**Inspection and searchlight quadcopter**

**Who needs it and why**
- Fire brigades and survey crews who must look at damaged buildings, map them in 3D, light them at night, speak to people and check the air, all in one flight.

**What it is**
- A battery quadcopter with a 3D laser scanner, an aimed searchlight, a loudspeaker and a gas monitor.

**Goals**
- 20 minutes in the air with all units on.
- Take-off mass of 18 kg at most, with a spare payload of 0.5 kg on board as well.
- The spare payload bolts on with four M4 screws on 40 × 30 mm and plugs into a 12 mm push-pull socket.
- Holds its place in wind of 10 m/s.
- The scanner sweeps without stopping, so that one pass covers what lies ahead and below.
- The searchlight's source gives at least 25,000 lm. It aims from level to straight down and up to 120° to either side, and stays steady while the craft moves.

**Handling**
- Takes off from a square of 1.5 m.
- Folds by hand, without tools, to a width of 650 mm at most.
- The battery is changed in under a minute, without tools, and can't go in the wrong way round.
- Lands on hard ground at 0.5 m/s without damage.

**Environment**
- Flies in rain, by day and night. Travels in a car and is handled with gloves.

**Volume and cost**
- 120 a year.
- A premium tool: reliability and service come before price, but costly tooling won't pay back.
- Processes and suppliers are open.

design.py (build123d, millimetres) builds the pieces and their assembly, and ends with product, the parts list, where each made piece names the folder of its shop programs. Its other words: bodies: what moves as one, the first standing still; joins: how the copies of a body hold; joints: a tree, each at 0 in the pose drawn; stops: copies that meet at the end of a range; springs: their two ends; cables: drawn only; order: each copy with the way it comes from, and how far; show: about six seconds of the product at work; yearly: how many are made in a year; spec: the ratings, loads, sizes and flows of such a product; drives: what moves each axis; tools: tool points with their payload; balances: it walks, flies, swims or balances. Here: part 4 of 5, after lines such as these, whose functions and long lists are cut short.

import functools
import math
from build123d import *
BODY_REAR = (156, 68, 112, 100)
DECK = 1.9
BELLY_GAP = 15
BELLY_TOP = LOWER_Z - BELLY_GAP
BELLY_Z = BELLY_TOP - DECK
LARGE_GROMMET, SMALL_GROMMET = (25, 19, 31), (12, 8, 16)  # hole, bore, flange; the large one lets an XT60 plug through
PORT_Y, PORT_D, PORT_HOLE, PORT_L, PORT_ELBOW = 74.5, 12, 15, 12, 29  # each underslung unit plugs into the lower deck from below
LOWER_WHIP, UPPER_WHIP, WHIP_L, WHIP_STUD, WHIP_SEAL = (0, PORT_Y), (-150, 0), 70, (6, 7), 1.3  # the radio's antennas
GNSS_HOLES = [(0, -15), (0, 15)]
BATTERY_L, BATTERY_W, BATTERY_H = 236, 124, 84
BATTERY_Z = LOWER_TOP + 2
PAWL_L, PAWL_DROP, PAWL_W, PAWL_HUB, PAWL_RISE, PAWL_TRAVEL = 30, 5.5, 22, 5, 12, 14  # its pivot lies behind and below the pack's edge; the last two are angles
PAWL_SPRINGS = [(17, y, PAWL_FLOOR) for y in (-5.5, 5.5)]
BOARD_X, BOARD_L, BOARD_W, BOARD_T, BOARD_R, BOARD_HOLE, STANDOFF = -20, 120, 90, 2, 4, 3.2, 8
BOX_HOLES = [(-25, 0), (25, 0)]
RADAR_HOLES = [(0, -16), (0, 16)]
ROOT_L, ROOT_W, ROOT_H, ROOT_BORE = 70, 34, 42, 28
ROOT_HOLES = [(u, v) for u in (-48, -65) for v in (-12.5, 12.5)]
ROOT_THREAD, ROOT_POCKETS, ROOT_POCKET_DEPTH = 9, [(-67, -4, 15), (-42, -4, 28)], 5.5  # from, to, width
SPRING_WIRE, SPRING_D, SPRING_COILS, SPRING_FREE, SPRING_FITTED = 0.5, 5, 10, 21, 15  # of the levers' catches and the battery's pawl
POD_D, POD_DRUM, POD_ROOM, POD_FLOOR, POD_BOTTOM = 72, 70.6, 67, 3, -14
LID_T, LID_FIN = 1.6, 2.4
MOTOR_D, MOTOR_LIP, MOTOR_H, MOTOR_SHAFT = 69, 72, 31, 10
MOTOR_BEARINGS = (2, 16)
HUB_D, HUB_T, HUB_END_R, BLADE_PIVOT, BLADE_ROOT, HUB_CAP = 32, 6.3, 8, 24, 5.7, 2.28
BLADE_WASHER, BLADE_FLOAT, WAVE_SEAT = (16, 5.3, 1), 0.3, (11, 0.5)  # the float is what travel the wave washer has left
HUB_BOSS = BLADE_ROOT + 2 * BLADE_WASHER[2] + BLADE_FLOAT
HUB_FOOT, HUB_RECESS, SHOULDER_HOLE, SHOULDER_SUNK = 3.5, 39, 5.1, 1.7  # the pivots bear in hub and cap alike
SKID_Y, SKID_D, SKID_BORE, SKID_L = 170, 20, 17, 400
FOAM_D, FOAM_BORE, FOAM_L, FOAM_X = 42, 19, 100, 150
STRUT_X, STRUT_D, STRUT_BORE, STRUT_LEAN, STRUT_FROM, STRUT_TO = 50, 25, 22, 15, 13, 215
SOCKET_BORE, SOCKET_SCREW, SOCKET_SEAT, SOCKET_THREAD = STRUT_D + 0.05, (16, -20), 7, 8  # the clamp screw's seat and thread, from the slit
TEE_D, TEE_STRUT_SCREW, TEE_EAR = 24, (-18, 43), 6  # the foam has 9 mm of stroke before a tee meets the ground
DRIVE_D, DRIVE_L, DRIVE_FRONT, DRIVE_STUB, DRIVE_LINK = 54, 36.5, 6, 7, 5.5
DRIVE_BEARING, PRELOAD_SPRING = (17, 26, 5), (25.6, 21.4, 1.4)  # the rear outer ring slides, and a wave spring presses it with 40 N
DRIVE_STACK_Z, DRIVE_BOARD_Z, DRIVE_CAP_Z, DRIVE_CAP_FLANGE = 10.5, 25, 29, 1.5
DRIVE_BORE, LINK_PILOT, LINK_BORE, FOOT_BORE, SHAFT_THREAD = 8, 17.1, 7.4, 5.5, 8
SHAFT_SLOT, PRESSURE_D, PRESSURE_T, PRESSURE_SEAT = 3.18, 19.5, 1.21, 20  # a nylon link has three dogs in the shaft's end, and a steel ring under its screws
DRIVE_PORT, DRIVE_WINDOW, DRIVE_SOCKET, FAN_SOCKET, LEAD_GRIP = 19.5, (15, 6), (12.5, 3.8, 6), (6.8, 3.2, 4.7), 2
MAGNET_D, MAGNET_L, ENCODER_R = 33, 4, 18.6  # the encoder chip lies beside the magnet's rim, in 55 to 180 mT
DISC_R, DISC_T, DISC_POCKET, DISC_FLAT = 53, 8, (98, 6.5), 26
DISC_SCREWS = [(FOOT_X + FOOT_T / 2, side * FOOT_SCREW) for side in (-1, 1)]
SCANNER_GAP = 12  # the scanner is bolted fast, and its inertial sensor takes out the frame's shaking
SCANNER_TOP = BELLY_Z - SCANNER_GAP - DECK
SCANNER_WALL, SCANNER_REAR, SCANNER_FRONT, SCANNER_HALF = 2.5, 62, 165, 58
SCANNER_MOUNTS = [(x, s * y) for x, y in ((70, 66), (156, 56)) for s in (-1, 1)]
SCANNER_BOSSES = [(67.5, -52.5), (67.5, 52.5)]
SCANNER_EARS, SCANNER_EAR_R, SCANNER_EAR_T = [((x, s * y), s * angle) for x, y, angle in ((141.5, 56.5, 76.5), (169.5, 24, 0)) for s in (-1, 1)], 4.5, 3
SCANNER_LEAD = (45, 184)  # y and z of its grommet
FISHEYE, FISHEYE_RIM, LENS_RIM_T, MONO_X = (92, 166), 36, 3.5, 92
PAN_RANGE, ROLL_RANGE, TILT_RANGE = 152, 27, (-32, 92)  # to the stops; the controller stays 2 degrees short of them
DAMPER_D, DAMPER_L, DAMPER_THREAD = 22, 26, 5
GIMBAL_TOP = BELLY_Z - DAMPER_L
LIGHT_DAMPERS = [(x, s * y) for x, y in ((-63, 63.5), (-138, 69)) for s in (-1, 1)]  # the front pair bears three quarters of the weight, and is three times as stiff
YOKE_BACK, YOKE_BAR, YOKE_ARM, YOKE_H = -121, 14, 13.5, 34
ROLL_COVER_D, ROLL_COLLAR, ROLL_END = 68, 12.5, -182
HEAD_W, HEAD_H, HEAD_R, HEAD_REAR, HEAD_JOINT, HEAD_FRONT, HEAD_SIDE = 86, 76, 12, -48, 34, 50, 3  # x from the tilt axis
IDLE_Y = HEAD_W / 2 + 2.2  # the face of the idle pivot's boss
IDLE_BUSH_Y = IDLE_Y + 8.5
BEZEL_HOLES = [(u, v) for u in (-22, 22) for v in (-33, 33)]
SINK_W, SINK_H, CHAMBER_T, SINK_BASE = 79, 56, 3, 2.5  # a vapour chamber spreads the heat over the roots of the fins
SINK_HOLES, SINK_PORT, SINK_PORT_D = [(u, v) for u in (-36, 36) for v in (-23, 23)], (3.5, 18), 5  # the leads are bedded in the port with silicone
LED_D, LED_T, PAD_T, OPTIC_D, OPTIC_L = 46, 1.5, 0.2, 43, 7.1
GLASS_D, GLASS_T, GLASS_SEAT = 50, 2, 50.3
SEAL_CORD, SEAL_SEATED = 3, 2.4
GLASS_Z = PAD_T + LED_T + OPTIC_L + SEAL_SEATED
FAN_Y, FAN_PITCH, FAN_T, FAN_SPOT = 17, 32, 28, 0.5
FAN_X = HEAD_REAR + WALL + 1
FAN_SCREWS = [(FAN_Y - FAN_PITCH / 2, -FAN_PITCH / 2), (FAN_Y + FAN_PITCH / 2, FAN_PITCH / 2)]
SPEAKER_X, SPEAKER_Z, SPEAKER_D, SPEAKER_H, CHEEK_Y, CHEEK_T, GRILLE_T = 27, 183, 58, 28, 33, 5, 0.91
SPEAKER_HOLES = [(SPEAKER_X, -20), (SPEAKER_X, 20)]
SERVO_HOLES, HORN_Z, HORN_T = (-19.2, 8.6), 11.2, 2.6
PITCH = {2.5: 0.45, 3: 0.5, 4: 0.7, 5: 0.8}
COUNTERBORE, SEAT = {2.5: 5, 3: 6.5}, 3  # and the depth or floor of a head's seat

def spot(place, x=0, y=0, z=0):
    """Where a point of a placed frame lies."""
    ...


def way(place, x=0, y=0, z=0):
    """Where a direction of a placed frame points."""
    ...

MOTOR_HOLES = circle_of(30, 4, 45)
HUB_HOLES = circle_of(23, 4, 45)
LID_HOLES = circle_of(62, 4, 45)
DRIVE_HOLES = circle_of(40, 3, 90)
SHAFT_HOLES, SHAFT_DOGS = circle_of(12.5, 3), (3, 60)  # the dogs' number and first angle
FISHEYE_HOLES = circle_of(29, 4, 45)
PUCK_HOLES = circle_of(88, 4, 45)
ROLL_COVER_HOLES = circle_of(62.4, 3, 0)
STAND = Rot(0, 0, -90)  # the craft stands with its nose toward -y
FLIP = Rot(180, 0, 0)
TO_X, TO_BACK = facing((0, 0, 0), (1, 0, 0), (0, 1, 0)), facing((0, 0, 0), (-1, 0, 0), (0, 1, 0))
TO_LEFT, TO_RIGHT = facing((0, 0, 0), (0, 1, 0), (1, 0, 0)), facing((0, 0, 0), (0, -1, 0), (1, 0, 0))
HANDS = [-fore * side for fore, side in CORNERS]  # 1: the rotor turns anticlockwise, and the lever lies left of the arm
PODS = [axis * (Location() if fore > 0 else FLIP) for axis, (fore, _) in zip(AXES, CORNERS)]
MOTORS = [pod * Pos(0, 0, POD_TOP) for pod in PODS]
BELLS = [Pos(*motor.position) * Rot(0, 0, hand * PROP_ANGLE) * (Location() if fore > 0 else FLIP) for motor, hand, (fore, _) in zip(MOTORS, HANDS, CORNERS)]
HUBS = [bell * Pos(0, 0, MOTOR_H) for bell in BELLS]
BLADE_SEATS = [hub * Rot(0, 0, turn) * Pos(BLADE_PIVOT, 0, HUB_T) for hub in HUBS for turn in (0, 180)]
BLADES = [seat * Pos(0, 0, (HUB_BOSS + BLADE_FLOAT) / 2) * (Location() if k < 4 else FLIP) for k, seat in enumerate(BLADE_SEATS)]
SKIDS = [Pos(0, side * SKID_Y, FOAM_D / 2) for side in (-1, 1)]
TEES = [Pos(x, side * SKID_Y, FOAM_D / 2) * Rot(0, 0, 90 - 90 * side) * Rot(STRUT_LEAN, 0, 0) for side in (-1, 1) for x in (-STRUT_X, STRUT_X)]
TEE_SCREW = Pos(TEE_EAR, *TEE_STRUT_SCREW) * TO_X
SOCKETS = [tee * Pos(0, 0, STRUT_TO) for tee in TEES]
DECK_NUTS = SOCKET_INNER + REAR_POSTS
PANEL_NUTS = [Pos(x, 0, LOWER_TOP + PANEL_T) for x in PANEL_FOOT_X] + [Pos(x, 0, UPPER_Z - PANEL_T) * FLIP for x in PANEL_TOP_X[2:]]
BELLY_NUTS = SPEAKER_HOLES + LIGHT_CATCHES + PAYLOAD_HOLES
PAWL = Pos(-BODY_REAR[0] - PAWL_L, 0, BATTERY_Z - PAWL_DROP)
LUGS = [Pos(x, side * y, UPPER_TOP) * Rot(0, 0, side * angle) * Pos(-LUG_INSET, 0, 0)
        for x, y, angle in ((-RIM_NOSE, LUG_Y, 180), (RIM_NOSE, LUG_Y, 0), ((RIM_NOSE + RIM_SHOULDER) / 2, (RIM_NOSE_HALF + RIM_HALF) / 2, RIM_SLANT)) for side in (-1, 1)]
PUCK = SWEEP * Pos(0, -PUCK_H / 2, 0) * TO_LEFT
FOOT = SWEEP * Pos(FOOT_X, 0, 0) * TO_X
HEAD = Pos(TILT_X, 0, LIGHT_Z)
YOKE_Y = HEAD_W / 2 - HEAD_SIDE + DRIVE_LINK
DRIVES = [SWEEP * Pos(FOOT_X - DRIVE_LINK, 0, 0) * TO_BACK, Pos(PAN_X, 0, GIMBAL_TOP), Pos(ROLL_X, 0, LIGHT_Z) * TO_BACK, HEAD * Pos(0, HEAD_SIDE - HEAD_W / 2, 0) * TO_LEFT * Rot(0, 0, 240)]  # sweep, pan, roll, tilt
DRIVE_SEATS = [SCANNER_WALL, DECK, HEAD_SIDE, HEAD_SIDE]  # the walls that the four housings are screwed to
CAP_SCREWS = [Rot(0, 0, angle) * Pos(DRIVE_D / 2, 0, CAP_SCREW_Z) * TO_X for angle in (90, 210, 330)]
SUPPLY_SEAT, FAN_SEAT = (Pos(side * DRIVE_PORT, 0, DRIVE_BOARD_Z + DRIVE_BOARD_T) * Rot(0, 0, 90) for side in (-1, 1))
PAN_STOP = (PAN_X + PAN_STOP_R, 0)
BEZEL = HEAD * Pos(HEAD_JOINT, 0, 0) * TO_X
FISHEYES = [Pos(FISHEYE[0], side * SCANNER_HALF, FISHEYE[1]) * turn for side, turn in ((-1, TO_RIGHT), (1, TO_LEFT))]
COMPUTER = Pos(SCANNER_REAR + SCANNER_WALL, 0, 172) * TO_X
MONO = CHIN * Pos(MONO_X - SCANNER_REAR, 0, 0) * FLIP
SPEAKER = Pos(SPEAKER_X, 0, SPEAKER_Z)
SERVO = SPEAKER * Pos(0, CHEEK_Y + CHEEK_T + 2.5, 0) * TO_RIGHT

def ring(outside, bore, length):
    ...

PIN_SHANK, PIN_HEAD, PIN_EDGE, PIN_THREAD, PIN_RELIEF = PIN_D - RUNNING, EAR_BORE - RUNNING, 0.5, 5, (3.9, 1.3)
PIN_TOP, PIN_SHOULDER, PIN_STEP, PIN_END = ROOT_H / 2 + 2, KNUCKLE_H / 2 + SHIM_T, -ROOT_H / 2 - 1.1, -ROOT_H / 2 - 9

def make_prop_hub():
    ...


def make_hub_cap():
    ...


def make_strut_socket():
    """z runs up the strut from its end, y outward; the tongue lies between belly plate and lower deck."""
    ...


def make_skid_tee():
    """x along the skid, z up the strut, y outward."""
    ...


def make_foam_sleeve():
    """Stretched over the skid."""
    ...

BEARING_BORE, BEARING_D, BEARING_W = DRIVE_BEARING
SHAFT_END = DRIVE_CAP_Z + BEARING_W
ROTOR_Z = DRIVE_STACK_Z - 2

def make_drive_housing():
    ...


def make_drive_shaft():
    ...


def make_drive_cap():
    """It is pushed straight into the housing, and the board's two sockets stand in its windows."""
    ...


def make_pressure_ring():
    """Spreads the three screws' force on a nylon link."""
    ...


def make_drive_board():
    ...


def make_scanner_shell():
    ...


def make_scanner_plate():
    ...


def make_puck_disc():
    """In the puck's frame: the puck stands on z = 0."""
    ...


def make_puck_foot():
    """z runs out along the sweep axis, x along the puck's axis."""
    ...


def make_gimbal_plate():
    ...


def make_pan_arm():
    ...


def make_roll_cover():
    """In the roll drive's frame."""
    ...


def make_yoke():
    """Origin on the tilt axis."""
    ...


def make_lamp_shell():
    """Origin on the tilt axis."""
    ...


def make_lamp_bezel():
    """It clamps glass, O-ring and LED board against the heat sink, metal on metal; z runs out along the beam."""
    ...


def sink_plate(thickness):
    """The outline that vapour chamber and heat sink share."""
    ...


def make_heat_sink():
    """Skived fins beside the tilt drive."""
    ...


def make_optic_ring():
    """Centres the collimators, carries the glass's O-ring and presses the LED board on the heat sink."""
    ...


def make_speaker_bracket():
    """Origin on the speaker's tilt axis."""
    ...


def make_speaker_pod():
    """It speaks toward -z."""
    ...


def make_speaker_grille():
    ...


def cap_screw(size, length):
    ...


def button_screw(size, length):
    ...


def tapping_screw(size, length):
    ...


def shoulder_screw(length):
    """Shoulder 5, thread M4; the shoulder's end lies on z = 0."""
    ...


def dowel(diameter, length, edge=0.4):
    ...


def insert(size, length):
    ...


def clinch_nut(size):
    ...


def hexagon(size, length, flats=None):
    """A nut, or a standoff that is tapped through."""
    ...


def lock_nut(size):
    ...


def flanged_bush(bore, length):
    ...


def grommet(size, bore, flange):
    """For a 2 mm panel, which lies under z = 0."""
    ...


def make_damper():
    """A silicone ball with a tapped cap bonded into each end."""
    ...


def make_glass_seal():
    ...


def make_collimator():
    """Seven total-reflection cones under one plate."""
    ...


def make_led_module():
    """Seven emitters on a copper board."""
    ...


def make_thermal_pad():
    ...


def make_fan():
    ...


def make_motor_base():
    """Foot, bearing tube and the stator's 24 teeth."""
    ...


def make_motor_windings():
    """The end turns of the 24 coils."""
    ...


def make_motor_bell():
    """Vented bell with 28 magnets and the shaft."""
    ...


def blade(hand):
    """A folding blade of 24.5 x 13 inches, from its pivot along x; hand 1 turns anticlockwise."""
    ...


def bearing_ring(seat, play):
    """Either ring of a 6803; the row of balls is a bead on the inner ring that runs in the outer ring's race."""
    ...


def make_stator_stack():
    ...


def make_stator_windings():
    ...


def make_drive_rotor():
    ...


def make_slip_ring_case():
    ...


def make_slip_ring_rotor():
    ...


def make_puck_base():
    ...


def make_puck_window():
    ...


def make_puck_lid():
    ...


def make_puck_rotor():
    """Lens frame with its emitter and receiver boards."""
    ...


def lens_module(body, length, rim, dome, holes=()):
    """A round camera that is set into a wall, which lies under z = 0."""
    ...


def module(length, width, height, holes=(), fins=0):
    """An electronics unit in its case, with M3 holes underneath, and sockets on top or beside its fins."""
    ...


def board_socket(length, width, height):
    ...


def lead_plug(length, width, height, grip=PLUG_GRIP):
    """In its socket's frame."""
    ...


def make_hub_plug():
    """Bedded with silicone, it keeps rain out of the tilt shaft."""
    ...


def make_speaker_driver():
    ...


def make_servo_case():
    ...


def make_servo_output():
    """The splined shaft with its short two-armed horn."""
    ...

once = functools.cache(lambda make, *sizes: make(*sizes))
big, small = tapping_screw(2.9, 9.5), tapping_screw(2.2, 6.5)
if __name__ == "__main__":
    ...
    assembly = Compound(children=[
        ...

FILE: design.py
        *[STAND * pod * Pos(u, v, POD_BOTTOM - LID_T) * FLIP * button_screw(3, 8) for pod in PODS for u, v in LID_HOLES],  # Pod lid screw
        *[STAND * pod * Pos(4, 0, POD_BOTTOM) * once(module, 44, 30, 15) for pod in PODS],  # Speed controller
        *[STAND * motor * once(make_motor_base) for motor in MOTORS],  # Motor stator
        *[STAND * motor * once(make_motor_windings) for motor in MOTORS],  # Motor windings
        *[STAND * motor * Pos(0, 0, z) * once(ring, 22, MOTOR_SHAFT + 0.04, 6) for motor in MOTORS for z in MOTOR_BEARINGS],  # Motor bearing
        *[STAND * bell * once(make_motor_bell) for bell in BELLS],  # Motor bell
        *[STAND * motor * Pos(u, v, -POD_FLOOR) * FLIP * button_screw(4, 8) for motor in MOTORS for u, v in MOTOR_HOLES],  # Motor screw
        # propellers
        *[STAND * hub * once(make_prop_hub) for hub in HUBS],  # Propeller hub
        *[STAND * hub * Pos(0, 0, HUB_T + HUB_BOSS) * once(make_hub_cap) for hub in HUBS],  # Hub cap
        *[STAND * hub * Pos(u, v, HUB_T + HUB_BOSS + HUB_CAP) * button_screw(3, 22) for hub in HUBS for u, v in HUB_HOLES],  # Hub screw
        *[STAND * place * once(blade, 1) for k, place in enumerate(BLADES) if HANDS[k // 2] > 0],  # Blade CCW
        *[STAND * place * once(blade, -1) for k, place in enumerate(BLADES) if HANDS[k // 2] < 0],  # Blade CW
        *[STAND * seat * Pos(0, 0, z) * once(ring, *BLADE_WASHER) for seat in BLADE_SEATS for z in (BLADE_FLOAT, HUB_BOSS - BLADE_WASHER[2])],  # Blade washer
        *[STAND * seat * Pos(0, 0, BLADE_FLOAT - 0.5) * once(ring, 10, 5.3, 0.5) for seat in BLADE_SEATS],  # Blade spring
        *[STAND * seat * Pos(0, 0, -SHOULDER_SUNK) * shoulder_screw(12) for seat in BLADE_SEATS],  # Blade screw
        # landing gear
        *[STAND * socket * once(make_strut_socket) for socket in SOCKETS],  # Strut socket
        *[STAND * socket * Pos(SOCKET_SEAT, *SOCKET_SCREW) * TO_X * cap_screw(3, 14) for socket in SOCKETS],  # Socket screw
        *[STAND * tee * Pos(0, 0, STRUT_FROM) * once(ring, STRUT_D, STRUT_BORE, STRUT_TO - STRUT_FROM) for tee in TEES],  # Strut
        *[STAND * tee * once(make_skid_tee) for tee in TEES],  # Skid tee
        *[STAND * tee * TEE_SCREW * Pos(0, 0, -2 * TEE_EAR) * FLIP * insert(3, 5) for tee in TEES],  # Tee insert
        *[STAND * tee * TEE_SCREW * cap_screw(3, 12) for tee in TEES],  # Tee screw
        *[STAND * skid * Pos(-SKID_L / 2, 0, 0) * TO_X * once(ring, SKID_D, SKID_BORE, SKID_L) for skid in SKIDS],  # Skid
        *[STAND * skid * Pos(x - FOAM_L / 2, 0, 0) * TO_X * once(make_foam_sleeve) for skid in SKIDS for x in (-FOAM_X, FOAM_X)],  # Foam sleeve
        # the four direct drives
        *[STAND * drive * once(make_drive_housing) for drive in DRIVES],  # Drive housing
        *[STAND * drive * once(make_drive_shaft) for drive in DRIVES],  # Drive shaft
        *[STAND * drive * once(make_drive_cap) for drive in DRIVES],  # Drive cap
        *[STAND * drive * screw * button_screw(2.5, 5) for drive in DRIVES for screw in CAP_SCREWS],  # Drive cap screw
        *[STAND * drive * Pos(0, 0, SHAFT_END) * once(ring, *PRELOAD_SPRING) for drive in DRIVES],  # Bearing spring
        *[STAND * drive * Pos(0, 0, DRIVE_STACK_Z) * once(make_stator_stack) for drive in DRIVES],  # Drive stator
        *[STAND * drive * Pos(0, 0, DRIVE_STACK_Z) * once(make_stator_windings) for drive in DRIVES],  # Drive windings
        *[STAND * drive * Pos(0, 0, ROTOR_Z) * once(make_drive_rotor) for drive in DRIVES],  # Drive rotor
        *[STAND * drive * Pos(0, 0, z) * once(bearing_ring, BEARING_D, 0.1) for drive in DRIVES for z in (DRIVE_FRONT - BEARING_W, DRIVE_CAP_Z)],  # Bearing outer ring
        *[STAND * drive * Pos(0, 0, z) * once(bearing_ring, BEARING_BORE, 0) for drive in DRIVES for z in (DRIVE_FRONT - BEARING_W, DRIVE_CAP_Z)],  # Bearing inner ring
        *[STAND * drive * Pos(0, 0, ROTOR_Z + 12) * once(ring, MAGNET_D, 19.55, MAGNET_L) for drive in DRIVES],  # Encoder magnet
        *[STAND * drive * Pos(0, 0, DRIVE_BOARD_Z) * once(make_drive_board) for drive in DRIVES],  # Drive board
        *[STAND * drive * SUPPLY_SEAT * board_socket(*DRIVE_SOCKET) for drive in DRIVES],  # Drive socket
        *[STAND * drive * SUPPLY_SEAT * lead_plug(*DRIVE_SOCKET, LEAD_GRIP) for drive in DRIVES],  # Drive plug
        *[STAND * drive * FAN_SEAT * board_socket(*FAN_SOCKET) for drive in DRIVES],  # Fan socket
        STAND * DRIVES[3] * FAN_SEAT * lead_plug(*FAN_SOCKET, LEAD_GRIP),  # Fan plug-1
        *[STAND * drive * Pos(0, 0, -DRIVE_STUB) * once(ring, DRIVE_BORE - 0.05, LINK_BORE, DRIVE_STUB + SHAFT_END) for drive in DRIVES[1:]],  # Shaft liner
        *[STAND * drive * Pos(u, v, -wall) * FLIP * button_screw(3, 8) for drive, wall in zip(DRIVES, DRIVE_SEATS) for u, v in DRIVE_HOLES],  # Housing screw
        *[STAND * drive * Pos(0, 0, -DRIVE_STUB - SEAT) * FLIP * once(make_pressure_ring) for drive in DRIVES[1:]],  # Pressure ring
        *[STAND * drive * Pos(u, v, -DRIVE_STUB - SEAT - (PRESSURE_T if k else 0)) * FLIP * cap_screw(2.5, 10) for k, drive in enumerate(DRIVES) for u, v in SHAFT_HOLES],  # Shaft screw
        # scanner
        STAND * make_scanner_shell(),  # Scanner shell-1
        STAND * Pos(0, 0, SCANNER_TOP) * make_scanner_plate(),  # Scanner plate-1
        *[STAND * Pos(x, y, SCANNER_TOP + DECK) * big for x, y in SCANNER_BOSSES],  # Scanner screw
        *[STAND * Pos(x, y, SCANNER_TOP + DECK) * clinch_nut(3) for (x, y), _ in SCANNER_EARS],  # Scanner nut
        *[STAND * Pos(x, y, SCANNER_TOP - SCANNER_EAR_T) * FLIP * button_screw(3, 8) for (x, y), _ in SCANNER_EARS],  # Scanner ear screw
        *[STAND * Pos(x, y, SCANNER_TOP + DECK) * once(hexagon, 4, SCANNER_GAP, 8) for x, y in SCANNER_MOUNTS],  # Scanner standoff
        *[STAND * Pos(x, y, 0) * seat * button_screw(4, 6) for seat in (Pos(0, 0, BELLY_TOP), Pos(0, 0, SCANNER_TOP) * FLIP) for x, y in SCANNER_MOUNTS],  # Scanner mount screw
        STAND * Pos(SCANNER_REAR + SCANNER_WALL, *SCANNER_LEAD) * TO_X * grommet(*SMALL_GROMMET),  # Small grommet-1
        *[STAND * eye * lens for lens in [lens_module(22, 16, FISHEYE_RIM, 5, FISHEYE_HOLES)] for eye in FISHEYES],  # Fisheye camera
        *[STAND * eye * Pos(u, v, LENS_RIM_T) * tapping_screw(2.2, 9.5) for eye in FISHEYES for u, v in FISHEYE_HOLES],  # Fisheye screw

        STAND * MONO * lens_module(12, 10, 17, 2),  # Tracking camera-1
        STAND * COMPUTER * module(68, 50, 11, BOX_HOLES, 8),  # Scanner computer-1
        *[STAND * COMPUTER * Pos(u, v, -SCANNER_WALL) * FLIP * button_screw(3, 8) for u, v in BOX_HOLES],  # Computer screw
        STAND * DRIVES[0] * Pos(0, 0, DRIVE_L) * make_slip_ring_case(),  # Slip ring case-1
        STAND * DRIVES[0] * Pos(0, 0, DRIVE_L) * make_slip_ring_rotor(),  # Slip ring rotor-1
        STAND * FOOT * make_puck_foot(),  # Puck foot-1
        STAND * PUCK * make_puck_disc(),  # Puck disc-1
        *[STAND * PUCK * Pos(u, v, SEAT - DISC_T) * FLIP * cap_screw(3, 10) for u, v in PUCK_HOLES + DISC_SCREWS],  # Disc screw
        STAND * PUCK * make_puck_base(),  # Lidar base-1
        STAND * PUCK * make_puck_window(),  # Lidar window-1
        STAND * PUCK * make_puck_lid(),  # Lidar lid-1
        STAND * PUCK * make_puck_rotor(),  # Lidar rotor-1
        # searchlight
        STAND * Pos(0, 0, GIMBAL_TOP - DECK) * make_gimbal_plate(),  # Gimbal plate-1
        *[STAND * Pos(x, y, GIMBAL_TOP) * once(make_damper) for x, y in LIGHT_DAMPERS[:2]],  # Front damper
        *[STAND * Pos(x, y, GIMBAL_TOP) * once(make_damper) for x, y in LIGHT_DAMPERS[2:]],  # Rear damper
        *[STAND * Pos(x, y, 0) * seat * button_screw(4, 6) for seat in (Pos(0, 0, BELLY_TOP), Pos(0, 0, GIMBAL_TOP - DECK) * FLIP) for x, y in LIGHT_DAMPERS],  # Damper screw
        STAND * Pos(*PAN_STOP, GIMBAL_TOP - DECK) * FLIP * cap_screw(3, 8),  # Stop screw-1
        STAND * Pos(*PAN_STOP, GIMBAL_TOP) * Rot(0, 0, 30) * lock_nut(3),  # Stop nut-1
        STAND * make_pan_arm(),  # Pan arm-1
        STAND * DRIVES[2] * make_roll_cover(),  # Roll cover-1
        *[STAND * DRIVES[2] * Pos(u, v, ROLL_COLLAR + 3) * tapping_screw(2.2, 9.5) for u, v in ROLL_COVER_HOLES],  # Roll cover screw
        STAND * HEAD * make_yoke(),  # Yoke-1
        STAND * HEAD * Pos(0, -YOKE_Y - YOKE_ARM - 1, 0) * TO_RIGHT * make_hub_plug(),  # Yoke plug-1
        STAND * HEAD * Pos(0, IDLE_BUSH_Y, 0) * TO_LEFT * flanged_bush(5, 5),  # Idle bush-1
        STAND * HEAD * Pos(0, IDLE_Y, 0) * TO_LEFT * shoulder_screw(10),  # Idle screw-1
        STAND * HEAD * Pos(0, IDLE_Y, 0) * TO_LEFT * insert(4, 8),  # Idle insert-1
        STAND * HEAD * make_lamp_shell(),  # Lamp shell-1
        STAND * BEZEL * make_lamp_bezel(),  # Lamp bezel-1
        *[STAND * BEZEL * Pos(u, v, SEAT) * big for u, v in BEZEL_HOLES],  # Bezel screw
        STAND * BEZEL * sink_plate(CHAMBER_T),  # Vapour chamber-1
        STAND * BEZEL * Pos(0, 0, -CHAMBER_T) * make_heat_sink(),  # Heat sink-1
        *[STAND * BEZEL * Pos(u, v, -CHAMBER_T - SINK_BASE) * FLIP * cap_screw(3, 12) for u, v in SINK_HOLES],  # Heat sink screw
        STAND * BEZEL * make_thermal_pad(),  # Thermal pad-1
        STAND * BEZEL * Pos(0, 0, PAD_T) * make_led_module(),  # LED module-1
        STAND * BEZEL * Pos(0, 0, PAD_T + LED_T) * make_collimator(),  # Collimator-1
        STAND * BEZEL * Pos(0, 0, PAD_T + LED_T) * make_optic_ring(),  # Optic ring-1
        STAND * BEZEL * Pos(0, 0, GLASS_Z - SEAL_SEATED / 2) * make_glass_seal(),  # Glass seal-1
        STAND * BEZEL * Pos(0, 0, GLASS_Z) * dowel(GLASS_D, GLASS_T, 0.2),  # Cover glass-1
        STAND * HEAD * Pos(FAN_X, FAN_Y, 0) * TO_X * make_fan(),  # Fan-1
        *[STAND * HEAD * Pos(HEAD_REAR + FAN_SPOT, y, z) * TO_BACK * button_screw(3, 35) for y, z in FAN_SCREWS],  # Fan screw
        *[STAND * HEAD * Pos(FAN_X + FAN_T, y, z) * TO_X * lock_nut(3) for y, z in FAN_SCREWS],  # Fan nut
        # loudspeaker
        STAND * SPEAKER * make_speaker_bracket(),  # Speaker bracket-1
        *[STAND * Pos(x, y, BELLY_Z - 3) * FLIP * button_screw(4, 8) for x, y in SPEAKER_HOLES],  # Speaker bracket screw
        STAND * SPEAKER * make_speaker_pod(),  # Speaker pod-1
        STAND * SPEAKER * make_speaker_driver(),  # Speaker driver-1
        STAND * SPEAKER * Pos(0, 0, -SPEAKER_H / 2) * make_speaker_grille(),  # Speaker grille-1
        STAND * SPEAKER * Pos(0, 0.8 - CHEEK_Y, 0) * TO_RIGHT * insert(4, 8),  # Speaker insert-1
        STAND * SPEAKER * Pos(0, 0.8 - CHEEK_Y, 0) * TO_RIGHT * shoulder_screw(6),  # Speaker pivot-1
        STAND * SERVO * make_servo_case(),  # Servo case-1
        STAND * SERVO * make_servo_output(),  # Servo output-1
        *[STAND * SERVO * Pos(u, 0, 0) * FLIP * tapping_screw(2.2, 9.5) for u in SERVO_HOLES],  # Servo screw
    ])


# ---- The product

def named(piece, *numbers):
    return [f"{piece}-{n}" for n in numbers or [1]]


def batch(piece, count, k=0):
    """The k-th set of so many copies."""
    return named(piece, *range(k * count + 1, (k + 1) * count + 1))


def batches(k, counts):
    return [copy for piece, count in counts.items() for copy in batch(piece, count, k)]


def stood(vector):
    """A point or direction of the craft, as it stands."""
    return spot(STAND, *vector)


def put(copies, direction=None, travel=30):
    step = {"put": named(copies) if isinstance(copies, str) else copies}
    return step | {"from": stood(direction), "travel": travel} if direction else step


def steer(copies, *moves):
    return {"put": copies, "path": [stood(move) for move in moves]}


def fit(group, direction=None, travel=30):
    return put(["@" + group], direction, travel)


def thread(size, place, depth, male=False, pitch=None):
    """From a frame's origin along its -z."""
    return {"male": male, "d": size, "pitch": pitch or PITCH[size], "from": spot(place), "to": spot(place, z=-depth)}


def threads_under(size, holes, depth, z=0):
    return [thread(size, Pos(u, v, z) * FLIP, depth) for u, v in holes]


def made(piece, material, finish, **more):
    return {piece: {"folder": piece.lower().replace(" ", "_"), "material": material, "finish": finish, **more}}


def bought(piece, name, material, finish, grams, **more):
    return {piece: {"bought": name, "material": material, "finish": finish, "grams": grams, **more}}


def standard(name, *pieces, finish="blackened steel"):
    return {piece: {"bought": name, "finish": finish} for piece in pieces}


PLUS_X, MINUS_X, PLUS_Y, MINUS_Y, ABOVE, BELOW = (1, 0, 0), (-1, 0, 0), (0, 1, 0), (0, -1, 0), (0, 0, 1), (0, 0, -1)
AL_6061, AL_7075, AL_5052, NYLON = "aluminium 6061-T6", "aluminium 7075-T6", "aluminium 5052-H32", "PA12"
AL_6063, PIN_STEEL, STAINLESS = "aluminium 6063-T6", "alloy steel 42CrMo4", "stainless steel 304"
BLACK, GREY, SILVER = "black anodised", "#77787a anodised", "aluminium"
ORANGE, CHARCOAL, BLUE_GREY, FOAM = "#f07a28 plastic", "#242426 plastic", "#5a6474 plastic", "#303032 rubber"
CARBON = ("carbon fibre and epoxy", "#1c1c1e plastic")
OUTRUNNER = "brushless outrunner motor 6215, 170 KV, 2 kW, shaft 10"
FRAMELESS = "frameless torque motor 50 x 8, bore 26, 24 V, 7.5 ohm, 1.1 A 0.25 N m"
LIDAR = "16-channel lidar puck with its spin motor, 905 nm, class 1, 24 V 10 W"
SLIP_RING = "capsule slip ring 12.5 mm, 8 ways, 2 A"
MICRO_SERVO = "micro servo with metal gears, 5 V, 0.18 N m"
SHOULDER_THREAD = [thread(4, Pos(0, 0, -2), 6, male=True)]
DAMPER_THREADS = [thread(4, FLIP, DAMPER_THREAD), thread(4, Pos(0, 0, DAMPER_L), DAMPER_THREAD)]

PIECES = {
    **made("Lower deck", AL_6061, BLACK), **made("Belly plate", AL_6061, BLACK), **made("Upper deck", AL_7075, BLACK), **made("Tie plate", AL_7075, BLACK),
    **made("Longeron", AL_6061, SILVER), **made("Longeron shim", AL_7075, SILVER), **made("Battery buffer", "foam", FOAM),
    **made("Side panel", AL_5052, "#3a3a3c paint"), **made("Nose shell", NYLON, CHARCOAL), **made("Tail shell", NYLON, CHARCOAL),
    **made("Front plate", AL_5052, "#a9abb0 anodised"), **made("Camera housing", NYLON, CHARCOAL),
    **made("Battery tray", NYLON, CHARCOAL), **made("Battery latch", NYLON, CHARCOAL), **made("Latch spring", STAINLESS, "stainless steel", folder="catch_spring"),
    **made("Power board", "FR4", "green"), **made("Drive board", "FR4", "green"),
    **made("Cover", "ABS", ORANGE), **made("Cover lug", NYLON, CHARCOAL), **made("Screw strip", NYLON, CHARCOAL), **made("Window frame", NYLON, ORANGE),
    **made("Panel gasket", "foam", FOAM), **made("Monitor gasket", "foam", FOAM), **made("Antenna gasket", "foam", FOAM), **made("Root seal", "foam", FOAM),
    **made("Service panel", AL_5052, GREY), **made("Radar window", "acrylic", "#303034 plastic"),
    **made("Gas monitor case", NYLON, ORANGE), **made("Gas monitor lid", AL_5052, GREY),
    **made("Arm root", AL_6061, BLACK, threads=[thread(4, turn * Pos(u, v, ROOT_H / 2), ROOT_THREAD) for turn in (Location(), FLIP) for u, v in ROOT_HOLES]),
    **made("Arm sleeve", AL_6061, BLACK), **made("Lock lever", AL_7075, BLACK), **made("Lever catch", NYLON, CHARCOAL), **made("Lead guide", NYLON, CHARCOAL),
    **made("Catch spring", STAINLESS, "stainless steel"), **made("Lock pin", PIN_STEEL, "nickel"),
    **made("Hinge pin", PIN_STEEL, "nickel", threads=[thread(PIN_THREAD, Pos(0, 0, PIN_END) * FLIP, PIN_STEP - PIN_RELIEF[1] - PIN_END, male=True)]),
    **made("Motor pod", AL_6061, SILVER), **made("Pod lid", AL_6061, SILVER), **made("Propeller hub", AL_6061, BLACK), **made("Hub cap", AL_5052, BLACK),
    **made("Strut socket", AL_6061, BLACK), **made("Skid tee", NYLON, CHARCOAL), **made("Foam sleeve", "foam", FOAM),
    **made("Drive housing", AL_6061, BLACK), **made("Drive cap", AL_6061, BLACK), **made("Drive shaft", AL_6061, SILVER), **made("Pressure ring", STAINLESS, "stainless steel"),
    **made("Scanner shell", NYLON, CHARCOAL), **made("Scanner plate", AL_5052, BLACK), **made("Puck foot", AL_6061, GREY), **made("Puck disc", AL_6061, "#8b8d90 anodised"),
    **made("Gimbal plate", AL_5052, BLACK), **made("Pan arm", NYLON, BLUE_GREY), **made("Roll cover", NYLON, ORANGE), **made("Yoke", NYLON, BLUE_GREY),
    **made("Lamp shell", NYLON, ORANGE), **made("Lamp bezel", AL_6061, BLACK), **made("Heat sink", AL_6063, "nickel"), **made("Optic ring", AL_6061, BLACK),
    **made("Speaker bracket", NYLON, BLUE_GREY), **made("Speaker pod", NYLON, BLUE_GREY), **made("Speaker grille", AL_5052, BLACK),

    # every screw that goes into metal takes medium threadlocker
    **standard("ISO7380 M4x8", "Belly screw", finish="stainless steel"), **standard("ISO7380 M4x25", "Leg screw", finish="stainless steel"),
    **standard("ISO7380 M4x40", "Safety screw", finish="stainless steel"), **standard("ISO7380 M4x6", "Damper screw", "Scanner mount screw", finish="stainless steel"),
    **standard("ISO7380 M3x8", "Scanner ear screw", finish="stainless steel"), **standard("ISO7380 M2.5x5", "Drive cap screw"), **standard("ISO4762 M3x8", "Stop screw"),
    **standard("ISO7380 M4x10", "Tie screw"), **standard("ISO7380 M4x12", "Longeron screw"), **standard("ISO7380 M4x20", "Long root screw"),
    **standard("ISO7380 M4x8", "Deck screw", "Short root screw", "Motor screw", "Speaker bracket screw"),
    **standard("ISO7380 M3x5", "Board screw"), **standard("ISO7380 M3x6", "Avionics screw"),
    **standard("ISO7380 M3x8", "Cover screw", "Antenna screw", "Pod lid screw", "Housing screw", "Computer screw"),
    **standard("ISO7380 M3x35", "Fan screw"), **standard("ISO7380 M3x22", "Hub screw"),
    **standard("ISO4762 M2.5x10", "Shaft screw"), **standard("ISO4762 M3x10", "Disc screw", finish="stainless steel"),
    **standard("ISO4762 M3x12", "Pod clamp screw", "Tee screw", "Heat sink screw", finish="stainless steel"), **standard("ISO4762 M3x14", "Socket screw", finish="stainless steel"),
    **standard("TAPPING 2.9x9.5", "Lower shell screw", "Upper shell screw", "Gas lid screw", "Gas case screw", "Scanner screw", "Bezel screw", "Power socket screw"),
    **standard("TAPPING 2.2x6.5", "Front plate screw", "Camera screw"), **standard("TAPPING 2.2x9.5", "Servo screw", "Roll cover screw", "Service panel screw", "Fisheye screw"),
    **standard("CLINCH M4", "Panel nut", "Deck nut", "Belly nut", finish="zinc steel"), **standard("CLINCH M3", "Scanner nut", finish="zinc steel"),
    **standard("ISO10511 M3", "Fan nut", "Stop nut", finish="zinc steel"),
    **standard("INSERT M3x5", "Cover insert", "Tee insert", finish="brass"), **standard("INSERT M4x8", "Idle insert", "Speaker insert", finish="brass"),
    **standard("ISO10511 M4", "Latch nut", finish="zinc steel"), **standard("ISO7040 M5", "Hinge nut", finish="zinc steel"), **standard("ISO4026 M4x5", "Lock set screw"),
    **standard("ISO2338 3x8", "Root dowel", finish="steel"), **standard("ISO2338 3x24", "Catch pin", finish="steel"), **standard("DIN137 M5", "Blade spring"),
    **standard("BEARING 6803", "Bearing outer ring", "Bearing inner ring", finish="steel"),
    **bought("Lever pin", "hardened dowel pin 4 m6 x 30, steel, ISO 8734", "hardened steel", "steel", 2.9),
    **bought("Hinge spring", "disc spring DIN 2093 A, 12.5 x 6.2 x 0.7, 660 N", "spring steel", "blackened steel", 0.51),
    **bought("Hinge shim", "shim ring 6 x 12 x 1, steel, DIN 988", "steel", "steel", 0.67),
    **bought("Tube rivet", "blind rivet 4 x 8, dome, aluminium, grip 3 to 5", "aluminium", SILVER, 0.7, set=True),
    **bought("Glass seal", "silicone O-ring 44 x 3", "silicone", "red rubber", 1.2),
    **bought("Blade screw", "shoulder screw 5 x 12, M4, 12.9", "alloy steel 12.9", "blackened steel", 4.3, threads=SHOULDER_THREAD),
    **bought("Idle screw", "shoulder screw 5 x 10, M4, 12.9", "alloy steel 12.9", "blackened steel", 4, threads=SHOULDER_THREAD),
    **bought("Latch screw", "shoulder screw 5 x 30, M4, 12.9", "alloy steel 12.9", "blackened steel", 7.1, threads=SHOULDER_THREAD),
    **bought("Latch washer", "aluminium spacer washer 8 x 4.3 x 2", "aluminium", SILVER, 0.19),
    **bought("Speaker pivot", "shoulder screw 5 x 6, M4, 12.9", "alloy steel 12.9", "blackened steel", 3.4, threads=SHOULDER_THREAD),
    **bought("Hinge bush", "wrapped composite bush 6 x 8 x 10", "mild steel strip with sintered bronze and PTFE lining", "steel", 1.65),
    **bought("Ear bush", "flanged sintered bronze bush 6 x 9 x 8, flange 12 x 1.5", "sintered bronze", "bronze", 2.4),
    **bought("Idle bush", "flanged plain bush 5 x 7 x 5, flange 11, plastic", "bearing polymer", "grey plastic", 0.22),
    **bought("Blade washer", "thrust washer 5.3 x 16 x 1, fibre-filled bearing polymer, 80 MPa", "bearing polymer", "grey plastic", 0.26),
    **bought("Belly spacer", "hex standoff M4 x 15, male-female, 8 across flats, aluminium 7075", AL_7075, BLACK, 2.3, threads=[thread(4, Location(), 8, male=True), thread(4, Pos(0, 0, BELLY_GAP), 8)]),
    **bought("Safety spacer", "aluminium round spacer M4 x 34, plain, outside 8", "aluminium", BLACK, 3.3),
    **bought("Safety washer", "large or penny washer M4, 16 x 1.2, zinc steel", "steel", "zinc steel", 1.8),
    **bought("Antenna washer", "shim washer 3.2 x 6 x 1", "stainless steel", "stainless steel", 0.16),
    **bought("Standoff", "brass standoff M3 x 8, tapped at both ends", "brass", "brass", 1.41, threads=[thread(3, FLIP, 4), thread(3, Pos(0, 0, STANDOFF), 4)]),
    **bought("Large grommet", "rubber grommet for a 25 mm hole, 25 x 19, 2 mm panel", "rubber", "black rubber", 2.99, flexible=True),
    **bought("Small grommet", "rubber grommet for a 12 mm hole, 12 x 8, 2 mm panel", "rubber", "black rubber", 0.95, flexible=True),
    **bought("Scanner standoff", "hex standoff M4 x 12, tapped through, 8 across flats, aluminium", "aluminium", BLACK, 1.5, threads=[thread(4, FLIP, 6), thread(4, Pos(0, 0, SCANNER_GAP), 6)]),
    **bought("Front damper", "bonded silicone ball mount 22 x 26, tapped M4 at both ends, 12 N/mm, 60 N in tension", "silicone", "#d8dce2 rubber", 8, threads=DAMPER_THREADS),
    **bought("Rear damper", "bonded silicone ball mount 22 x 26, tapped M4 at both ends, 4 N/mm, 30 N in tension", "silicone", "#d8dce2 rubber", 8, threads=DAMPER_THREADS),
    **bought("Bearing spring", "wave spring washer for bearing 6000, 25.6 x 21.4 x 0.3, 40 N", "spring steel", "blackened steel", 0.37, flexible=True),
    **bought("Damping pad", "adhesive damping pad 64 x 40 x 4", "foam", "grey rubber", 2),
    **bought("Arm tube", "roll-wrapped carbon tube 30 x 27, cut to 260 and cross-drilled", *CARBON, 54),
    **bought("Strut", "roll-wrapped carbon tube 25 x 22, cut to 202", *CARBON, 35),
    **bought("Skid", "roll-wrapped carbon tube 20 x 17, cut to 400", *CARBON, 54),
    **bought("Blade CCW", "folding propeller blade 24.5 x 8 inch, anticlockwise", *CARBON, 40),
    **bought("Blade CW", "folding propeller blade 24.5 x 8 inch, clockwise", *CARBON, 40),
    **bought("Motor stator", OUTRUNNER, "aluminium and silicon steel", SILVER, 150, threads=threads_under(4, MOTOR_HOLES, 6)),
    **bought("Motor windings", OUTRUNNER, "copper", "copper", 95),
    **bought("Motor bearing", OUTRUNNER, "bearing steel", "steel", 9),
    **bought("Motor bell", OUTRUNNER, "aluminium, steel and neodymium", SILVER, 150, threads=[thread(3, Pos(u, v, MOTOR_H), 6.5) for u, v in HUB_HOLES]),
    **bought("Speed controller", "potted brushless speed controller, 14S 80 A with 100 V transistors, CAN", "aluminium and epoxy", BLACK, 65),
    **bought("Drive stator", FRAMELESS, "laminated silicon steel", "steel", 39.6),
    **bought("Drive windings", FRAMELESS, "copper, potted", "copper", 43),
    **bought("Drive rotor", FRAMELESS, "steel ring with neodymium magnets", "nickel", 32.5),
    **bought("Encoder magnet", "two-pole ring magnet 33 x 19.5 x 4, N42SH, magnetised across its diameter", "sintered neodymium", "nickel", 16.7),
    **bought("Battery", "hard-case lithium-ion battery 12S 44.4 V 30 Ah with protection circuit and thermistor", "lithium cells in a nylon case", CHARCOAL, 6000),
    **bought("Power socket", "keyed anti-spark panel socket, 8 mm pins, 110 A, 300 A for seconds", "nylon and brass", CHARCOAL, 16),
    **bought("Power plug", "keyed anti-spark cable plug, 8 mm pins, 110 A, 300 A for seconds", "nylon and brass", CHARCOAL, 14),
    **bought("Main socket", "insulated 6 mm bullet socket for a board, 150 A", "nylon and brass", CHARCOAL, 3.5), **bought("Main plug", "insulated 6 mm bullet plug, 150 A", "nylon and brass", CHARCOAL, 3.5),
    **bought("Port socket", "keyed push-pull panel socket M12 x 1, IP67, 2 pins of 10 A and 10 of 3 A", "PPS and brass", CHARCOAL, 3, threads=[thread(PORT_D, Pos(0, 0, 8), 8, True, 1)]),
    **bought("Port plug", "keyed push-pull elbow plug 12 mm, IP67, 2 pins of 10 A and 10 of 3 A", "PPS and brass", CHARCOAL, 7),
    **bought("Port nut", "panel nut M12 x 1, 15 across flats", "PA6", CHARCOAL, 0.25, threads=[thread(PORT_D, FLIP, 2.5, pitch=1)]),
    **bought("Radio antenna", "stud-mount dipole antenna 2.4 and 5.8 GHz, 70 long, with coaxial lead", "TPU and brass", CHARCOAL, 8, threads=[thread(WHIP_STUD[0], Location(), WHIP_STUD[1], True, 0.75)]),
    **bought("Antenna nut", "panel nut M6 x 0.75, 10 across flats", "brass", "nickel", 1.2, threads=[thread(WHIP_STUD[0], FLIP, 2.5, pitch=0.75)]),
    **bought("Antenna seal", "EPDM sealing washer 6 x 12 x 1.5", "rubber EPDM", "black rubber", 0.15),
    **bought("Payload converter", "potted step-down converter, 36 to 75 V in and 100 V in a surge, 24 V 12.5 A out", "aluminium case", SILVER, 85, threads=threads_under(3, BOX_HOLES, 6)),
    **bought("Arm socket", "XT60 board socket, 60 A", "nylon and brass", "yellow plastic", 3.5), **bought("Arm plug", "XT60 cable plug, 60 A", "nylon and brass", "yellow plastic", 3.5),
    **bought("Outlet socket", "XT30 board socket, 30 A", "nylon and brass", "yellow plastic", 1), **bought("Outlet plug", "XT30 cable plug, 30 A", "nylon and brass", "yellow plastic", 1),
    **bought("Drive socket", "JST EH board socket, 4 ways, 3 A", "nylon and brass", "white plastic", 0.3), **bought("Drive plug", "JST EH plug, 4 ways, 3 A", "nylon and brass", "white plastic", 0.3),
    **bought("Fan socket", "PicoBlade board socket, 4 ways, 1 A", "nylon and brass", "white plastic", 0.1), **bought("Fan plug", "PicoBlade plug, 4 ways, 1 A", "nylon and brass", "white plastic", 0.1),
    **bought("Shaft liner", "nylon sleeve 8 x 7.4, cut to 41", "PA6", "white plastic", 0.3), **bought("Yoke plug", "nylon blanking cap for a 20 mm hole", "PA6", BLUE_GREY, 0.5),
    **bought("Flight controller", "flight controller with doubled inertial sensors, 5 V 3 W", "aluminium case", BLACK, 95),
    **bought("Radio", "video and command radio, 24 V 12 W", "aluminium case", BLACK, 100, threads=threads_under(3, BOX_HOLES, 6)),
    **bought("LED driver", "constant-current LED driver, 40 to 75 V in and 100 V in a surge, 300 W, CAN", "aluminium case", SILVER, 90, threads=threads_under(3, BOX_HOLES, 6)),
    **bought("CAN hub", "CAN and Ethernet hub with a fuse on each 24 V output, and with PWM and 50 W audio outputs", "aluminium case", BLACK, 40, threads=threads_under(3, BOX_HOLES, 6)),
    **bought("Radar", "millimetre-wave obstacle radar, 24 V 2.5 W", "PBT case", CHARCOAL, 60, threads=threads_under(3, RADAR_HOLES, 6)),
    **bought("Satellite antenna", "satellite receiver with antenna and compass, 5 V 1 W", "aluminium and ASA", "#8b8d90 plastic", 60, threads=threads_under(3, GNSS_HOLES, 6)),
    **bought("Pilot camera", "pilot's camera 28 x 28, 5 V 2 W", "ABS and glass", CHARCOAL, 22),
    **bought("Gas sensors", "eight-gas sensor block with weather sensors, 5 V 2 W", "ABS and electrochemical cells", "grey plastic", 190),
    **bought("Gas pump", "diaphragm pump 1.2 L/min, 5 V 1 W", "PPS and steel", "grey plastic", 35),
    **bought("Gas hose", "silicone hose 3 x 5, cut to 15", "silicone", "white rubber", 0.2),
    **bought("Fisheye camera", "48 MP fisheye camera, 190 degrees, 5 V 1.5 W", "aluminium and glass", "#18181a plastic", 30),
    **bought("Tracking camera", "1 MP global-shutter fisheye camera, 5 V 0.5 W", "aluminium and glass", "#18181a plastic", 8),
    **bought("Scanner computer", "mapping computer with inertial sensor, 24 V 10 W", "aluminium case", BLACK, 85, threads=threads_under(3, BOX_HOLES, 6)),
    **bought("Slip ring case", SLIP_RING, "ABS and gold contacts", CHARCOAL, 8), **bought("Slip ring rotor", SLIP_RING, "ABS and gold contacts", CHARCOAL, 2),
    **bought("Lidar base", LIDAR, "aluminium", "#d4d6d8 anodised", 330, threads=threads_under(3, PUCK_HOLES, 6)),
    **bought("Lidar window", LIDAR, "PC", "#16161a plastic", 45), **bought("Lidar lid", LIDAR, "aluminium", GREY, 85),
    **bought("Lidar rotor", LIDAR, "aluminium, glass and boards", BLACK, 340),
    **bought("LED module", "seven-LED array on a copper board, 46 mm, 36 V 300 W, 30000 lm, with thermistor", "copper and silicone", "#f4e9b0 plastic", 24),
    **bought("Thermal pad", "graphite thermal pad 46 x 0.2", "graphite", "grey plastic", 0.6),
    **bought("Vapour chamber", "copper vapour chamber 79 x 56 x 3, 300 W, with five through holes", "copper", "nickel", 62),
    **bought("Collimator", "seven-lens LED collimator 43 mm, 17 degrees", "optical silicone", "clear", 6),
    **bought("Cover glass", "toughened cover glass 50 x 2", "glass", "clear", 10),
    **bought("Fan", "high-pressure axial fan 40 x 40 x 28, IP68, 24 V 11 W, 54 m3/h, 800 Pa", "PBT", CHARCOAL, 52),
    **bought("Speaker driver", "weatherproof loudspeaker driver 52 mm, 8 ohm 50 W", "steel and neodymium", CHARCOAL, 110),
    **bought("Servo case", MICRO_SERVO, "pa6, glass-filled", CHARCOAL, 12.7), **bought("Servo output", MICRO_SERVO, "brass", "brass", 1.7),
}

ARM_PARTS = {"Arm sleeve": 1, "Lock pin": 1, "Lock set screw": 1, "Hinge bush": 2, "Arm tube": 1, "Tube rivet": 4, "Motor pod": 1, "Pod clamp screw": 4, "Pod lid": 1, "Pod lid screw": 4, "Speed controller": 1,
             "Motor stator": 1, "Motor windings": 1, "Motor bearing": 2, "Motor screw": 4}
ROTOR_PARTS = {"Motor bell": 1, "Propeller hub": 1, "Hub cap": 1, "Hub screw": 4, "Blade washer": 4, "Blade spring": 2, "Blade screw": 2}
HOUSING_PARTS = {"Drive housing": 1, "Drive cap": 1, "Drive stator": 1, "Drive windings": 1, "Bearing outer ring": 2, "Drive board": 1, "Housing screw": 3,
                 "Drive cap screw": 3, "Bearing spring": 1, "Drive socket": 1, "Drive plug": 1, "Fan socket": 1}
SHAFT_PARTS = {"Drive shaft": 1, "Drive rotor": 1, "Bearing inner ring": 2, "Encoder magnet": 1, "Shaft screw": 3}
BLADE_COPIES = [batch("Blade CCW" if hand > 0 else "Blade CW", 2, k // 2) for k, hand in enumerate(HANDS)]


def firsts(*pieces):
    return [f"{piece}-1" for piece in pieces]


BODIES = {
    "frame": firsts("Lower deck"),
    "battery": firsts("Battery"),
    "battery latch": firsts("Battery latch"),
    "puck": batches(0, SHAFT_PARTS) + firsts("Slip ring rotor", "Puck foot", "Puck disc", "Lidar base", "Lidar window", "Lidar lid") + batch("Disc screw", 6),
    "lidar rotor": firsts("Lidar rotor"),
    "pan arm": batches(1, SHAFT_PARTS) + batches(2, HOUSING_PARTS) + firsts("Pan arm", "Roll cover", "Shaft liner", "Pressure ring") + batch("Roll cover screw", 3),
    "yoke": batches(2, SHAFT_PARTS) + batches(3, SHAFT_PARTS) + firsts("Yoke", "Idle bush", "Yoke plug") + named("Shaft liner", 2, 3) + named("Pressure ring", 2, 3),
    "lamp": batches(3, HOUSING_PARTS) + firsts("Lamp shell", "Lamp bezel", "Idle screw", "Idle insert", "Heat sink", "Thermal pad", "LED module", "Collimator", "Optic ring", "Glass seal", "Cover glass", "Fan")
    + firsts("Vapour chamber", "Fan plug") + batches(0, {"Bezel screw": 4, "Heat sink screw": 4, "Fan screw": 2, "Fan nut": 2}),
    "loudspeaker": firsts("Speaker pod", "Speaker driver", "Speaker grille", "Speaker insert", "Speaker pivot", "Servo output"),
}


def hinge(name, on, moves, place, sense=1, **more):
    """About a frame's z."""
    return {"name": name, "type": "hinge", "on": on, "moves": moves, "at": spot(STAND * place), "axis": way(STAND * place, z=sense), **more}


def spring(copy, place, foot, head):
    return {"copy": copy, "from": [foot, spot(STAND * place)], "to": [head, spot(STAND * place, z=SPRING_FITTED)]}


def drive(joint, fixed, moving, rated, peak, speed):
    return {"joint": joint, "by": [fixed, moving], "rated": rated, "peak": peak, "speed": speed}


JOINTS = [
    hinge("scanner sweep", "frame", "puck", DRIVES[0], -1),
    hinge("scanner spin", "puck", "lidar rotor", PUCK),
    hinge("light pan", "frame", "pan arm", DRIVES[1], range=[-PAN_RANGE, PAN_RANGE]),
    hinge("light roll", "pan arm", "yoke", DRIVES[2], -1, range=[-ROLL_RANGE, ROLL_RANGE]),
    hinge("light tilt", "yoke", "lamp", DRIVES[3], range=list(TILT_RANGE)),
    hinge("speaker tilt", "frame", "loudspeaker", SERVO, range=[0, 90]),
    hinge("battery latch", "frame", "battery latch", PAWL * TO_LEFT, range=[0, PAWL_TRAVEL]),
    {"name": "battery slide", "type": "slide", "on": "frame", "moves": "battery", "at": stood((-BODY_REAR[0], 0, BATTERY_Z)), "axis": stood(MINUS_X), "range": [0, BATTERY_L],
     "comes_out": True, "after": {"battery latch": PAWL_TRAVEL}, "holds_by": firsts("Battery latch", "Battery")},
]
MOTOR_DRIVES = [drive(joint, f"Drive stator-{k + 1}", f"Drive rotor-{k + 1}", 0.25, 0.55, speed)
                for k, (joint, speed) in enumerate((("scanner sweep", 180), ("light pan", 90), ("light roll", 90), ("light tilt", 90)))]
MOTOR_DRIVES += [drive("scanner spin", "Lidar base-1", "Lidar rotor-1", 0.02, 0.05, 3600), drive("speaker tilt", "Servo case-1", "Servo output-1", 0.06, 0.18, 400)]
STOPS = [{"joint": "battery slide", "at": 0, "between": firsts("Battery", "Battery buffer")}]
STOPS += [{"joint": "battery latch", "at": at, "between": firsts("Battery latch", "Battery tray")} for at in (0, PAWL_TRAVEL)]
STOPS += [{"joint": joint["name"], "at": at, "between": firsts(*pair)} for joint, pair in zip(JOINTS[2:5], (("Pan arm", "Stop screw"), ("Yoke", "Pan arm"), ("Lamp shell", "Yoke"))) for at in joint["range"]]
JOINS = [
    *[[f"Panel nut-{n + 1}", f"Side panel-{n // len(PANEL_NUTS) + 1}", "press"] for n in range(2 * len(PANEL_NUTS))],
    *[[nut, "Lower deck-1", "press"] for nut in batch("Deck nut", len(DECK_NUTS))],
    *[[nut, "Belly plate-1", "press"] for nut in batch("Belly nut", len(BELLY_NUTS))],
    *[[copy, lug, "press"] for copy, lug in zip(batch("Cover insert", len(LUGS)), batch("Cover lug", len(LUGS)))],
    *[[copy, "Cover-1", "glue"] for copy in batch("Cover lug", len(LUGS)) + batch("Screw strip", 4) + named("Window frame")],
    *[[f"Foam sleeve-{n + 1}", f"Skid-{n // 2 + 1}", "press"] for n in range(4)],
    *[[hose, end, "press"] for hose, end in (("Gas hose-1", "Gas sensors-1"), ("Gas hose-1", "Gas pump-1"), ("Gas hose-2", "Gas pump-1"))],
    ["Fan plug-1", "Fan socket-4", "press"], *[[nut, "Scanner plate-1", "press"] for nut in batch("Scanner nut", len(SCANNER_EARS))],
    *[[f"Shaft liner-{n}", f"Drive shaft-{n + 1}", "glue"] for n in (1, 2, 3)],
    *[join for kind, count in (("Main", 2), ("Arm", 4), ("Outlet", 4)) for plug, socket in zip(batch(f"{kind} plug", count), batch(f"{kind} socket", count))
      for join in ([socket, "Power board-1", "solder"], [plug, socket, "press"])],
    *[[f"Port plug-{n}", f"Port socket-{n}", "press"] for n in (1, 2, 3)], *[[f"Root seal-{n}", f"Arm root-{n + 2}", "glue"] for n in (1, 2)],
    *[[*firsts(a, b), how] for a, b, how in (
        ("Idle insert", "Lamp shell", "press"), ("Speaker insert", "Speaker pod", "press"), ("Idle bush", "Yoke", "press"),
        ("Servo output", "Speaker pod", "press"), ("Power plug", "Power socket", "press"), ("Battery buffer", "Battery tray", "glue"), ("Radar window", "Window frame", "glue"),
        ("Damping pad", "Upper deck", "glue"), ("Flight controller", "Damping pad", "glue"), ("Pilot camera", "Camera housing", "glue"),
        ("Gas sensors", "Gas monitor case", "glue"), ("Gas pump", "Gas monitor case", "glue"), ("Slip ring case", "Drive cap", "glue"), ("Slip ring rotor", "Drive shaft", "glue"),
        ("Tracking camera", "Scanner shell", "glue"), ("Yoke plug", "Yoke", "glue"), ("Vapour chamber", "Heat sink", "solder"),
        ("Thermal pad", "Vapour chamber", "glue"), ("LED module", "Thermal pad", "glue"), ("Collimator", "LED module", "glue"),
        ("Speaker driver", "Speaker pod", "glue"), ("Speaker grille", "Speaker pod", "glue"))],
]
SPRINGS = [spring(copy, PAWL * Pos(*seat), "frame", "battery latch") for copy, seat in zip(batch("Latch spring", 2), PAWL_SPRINGS)]
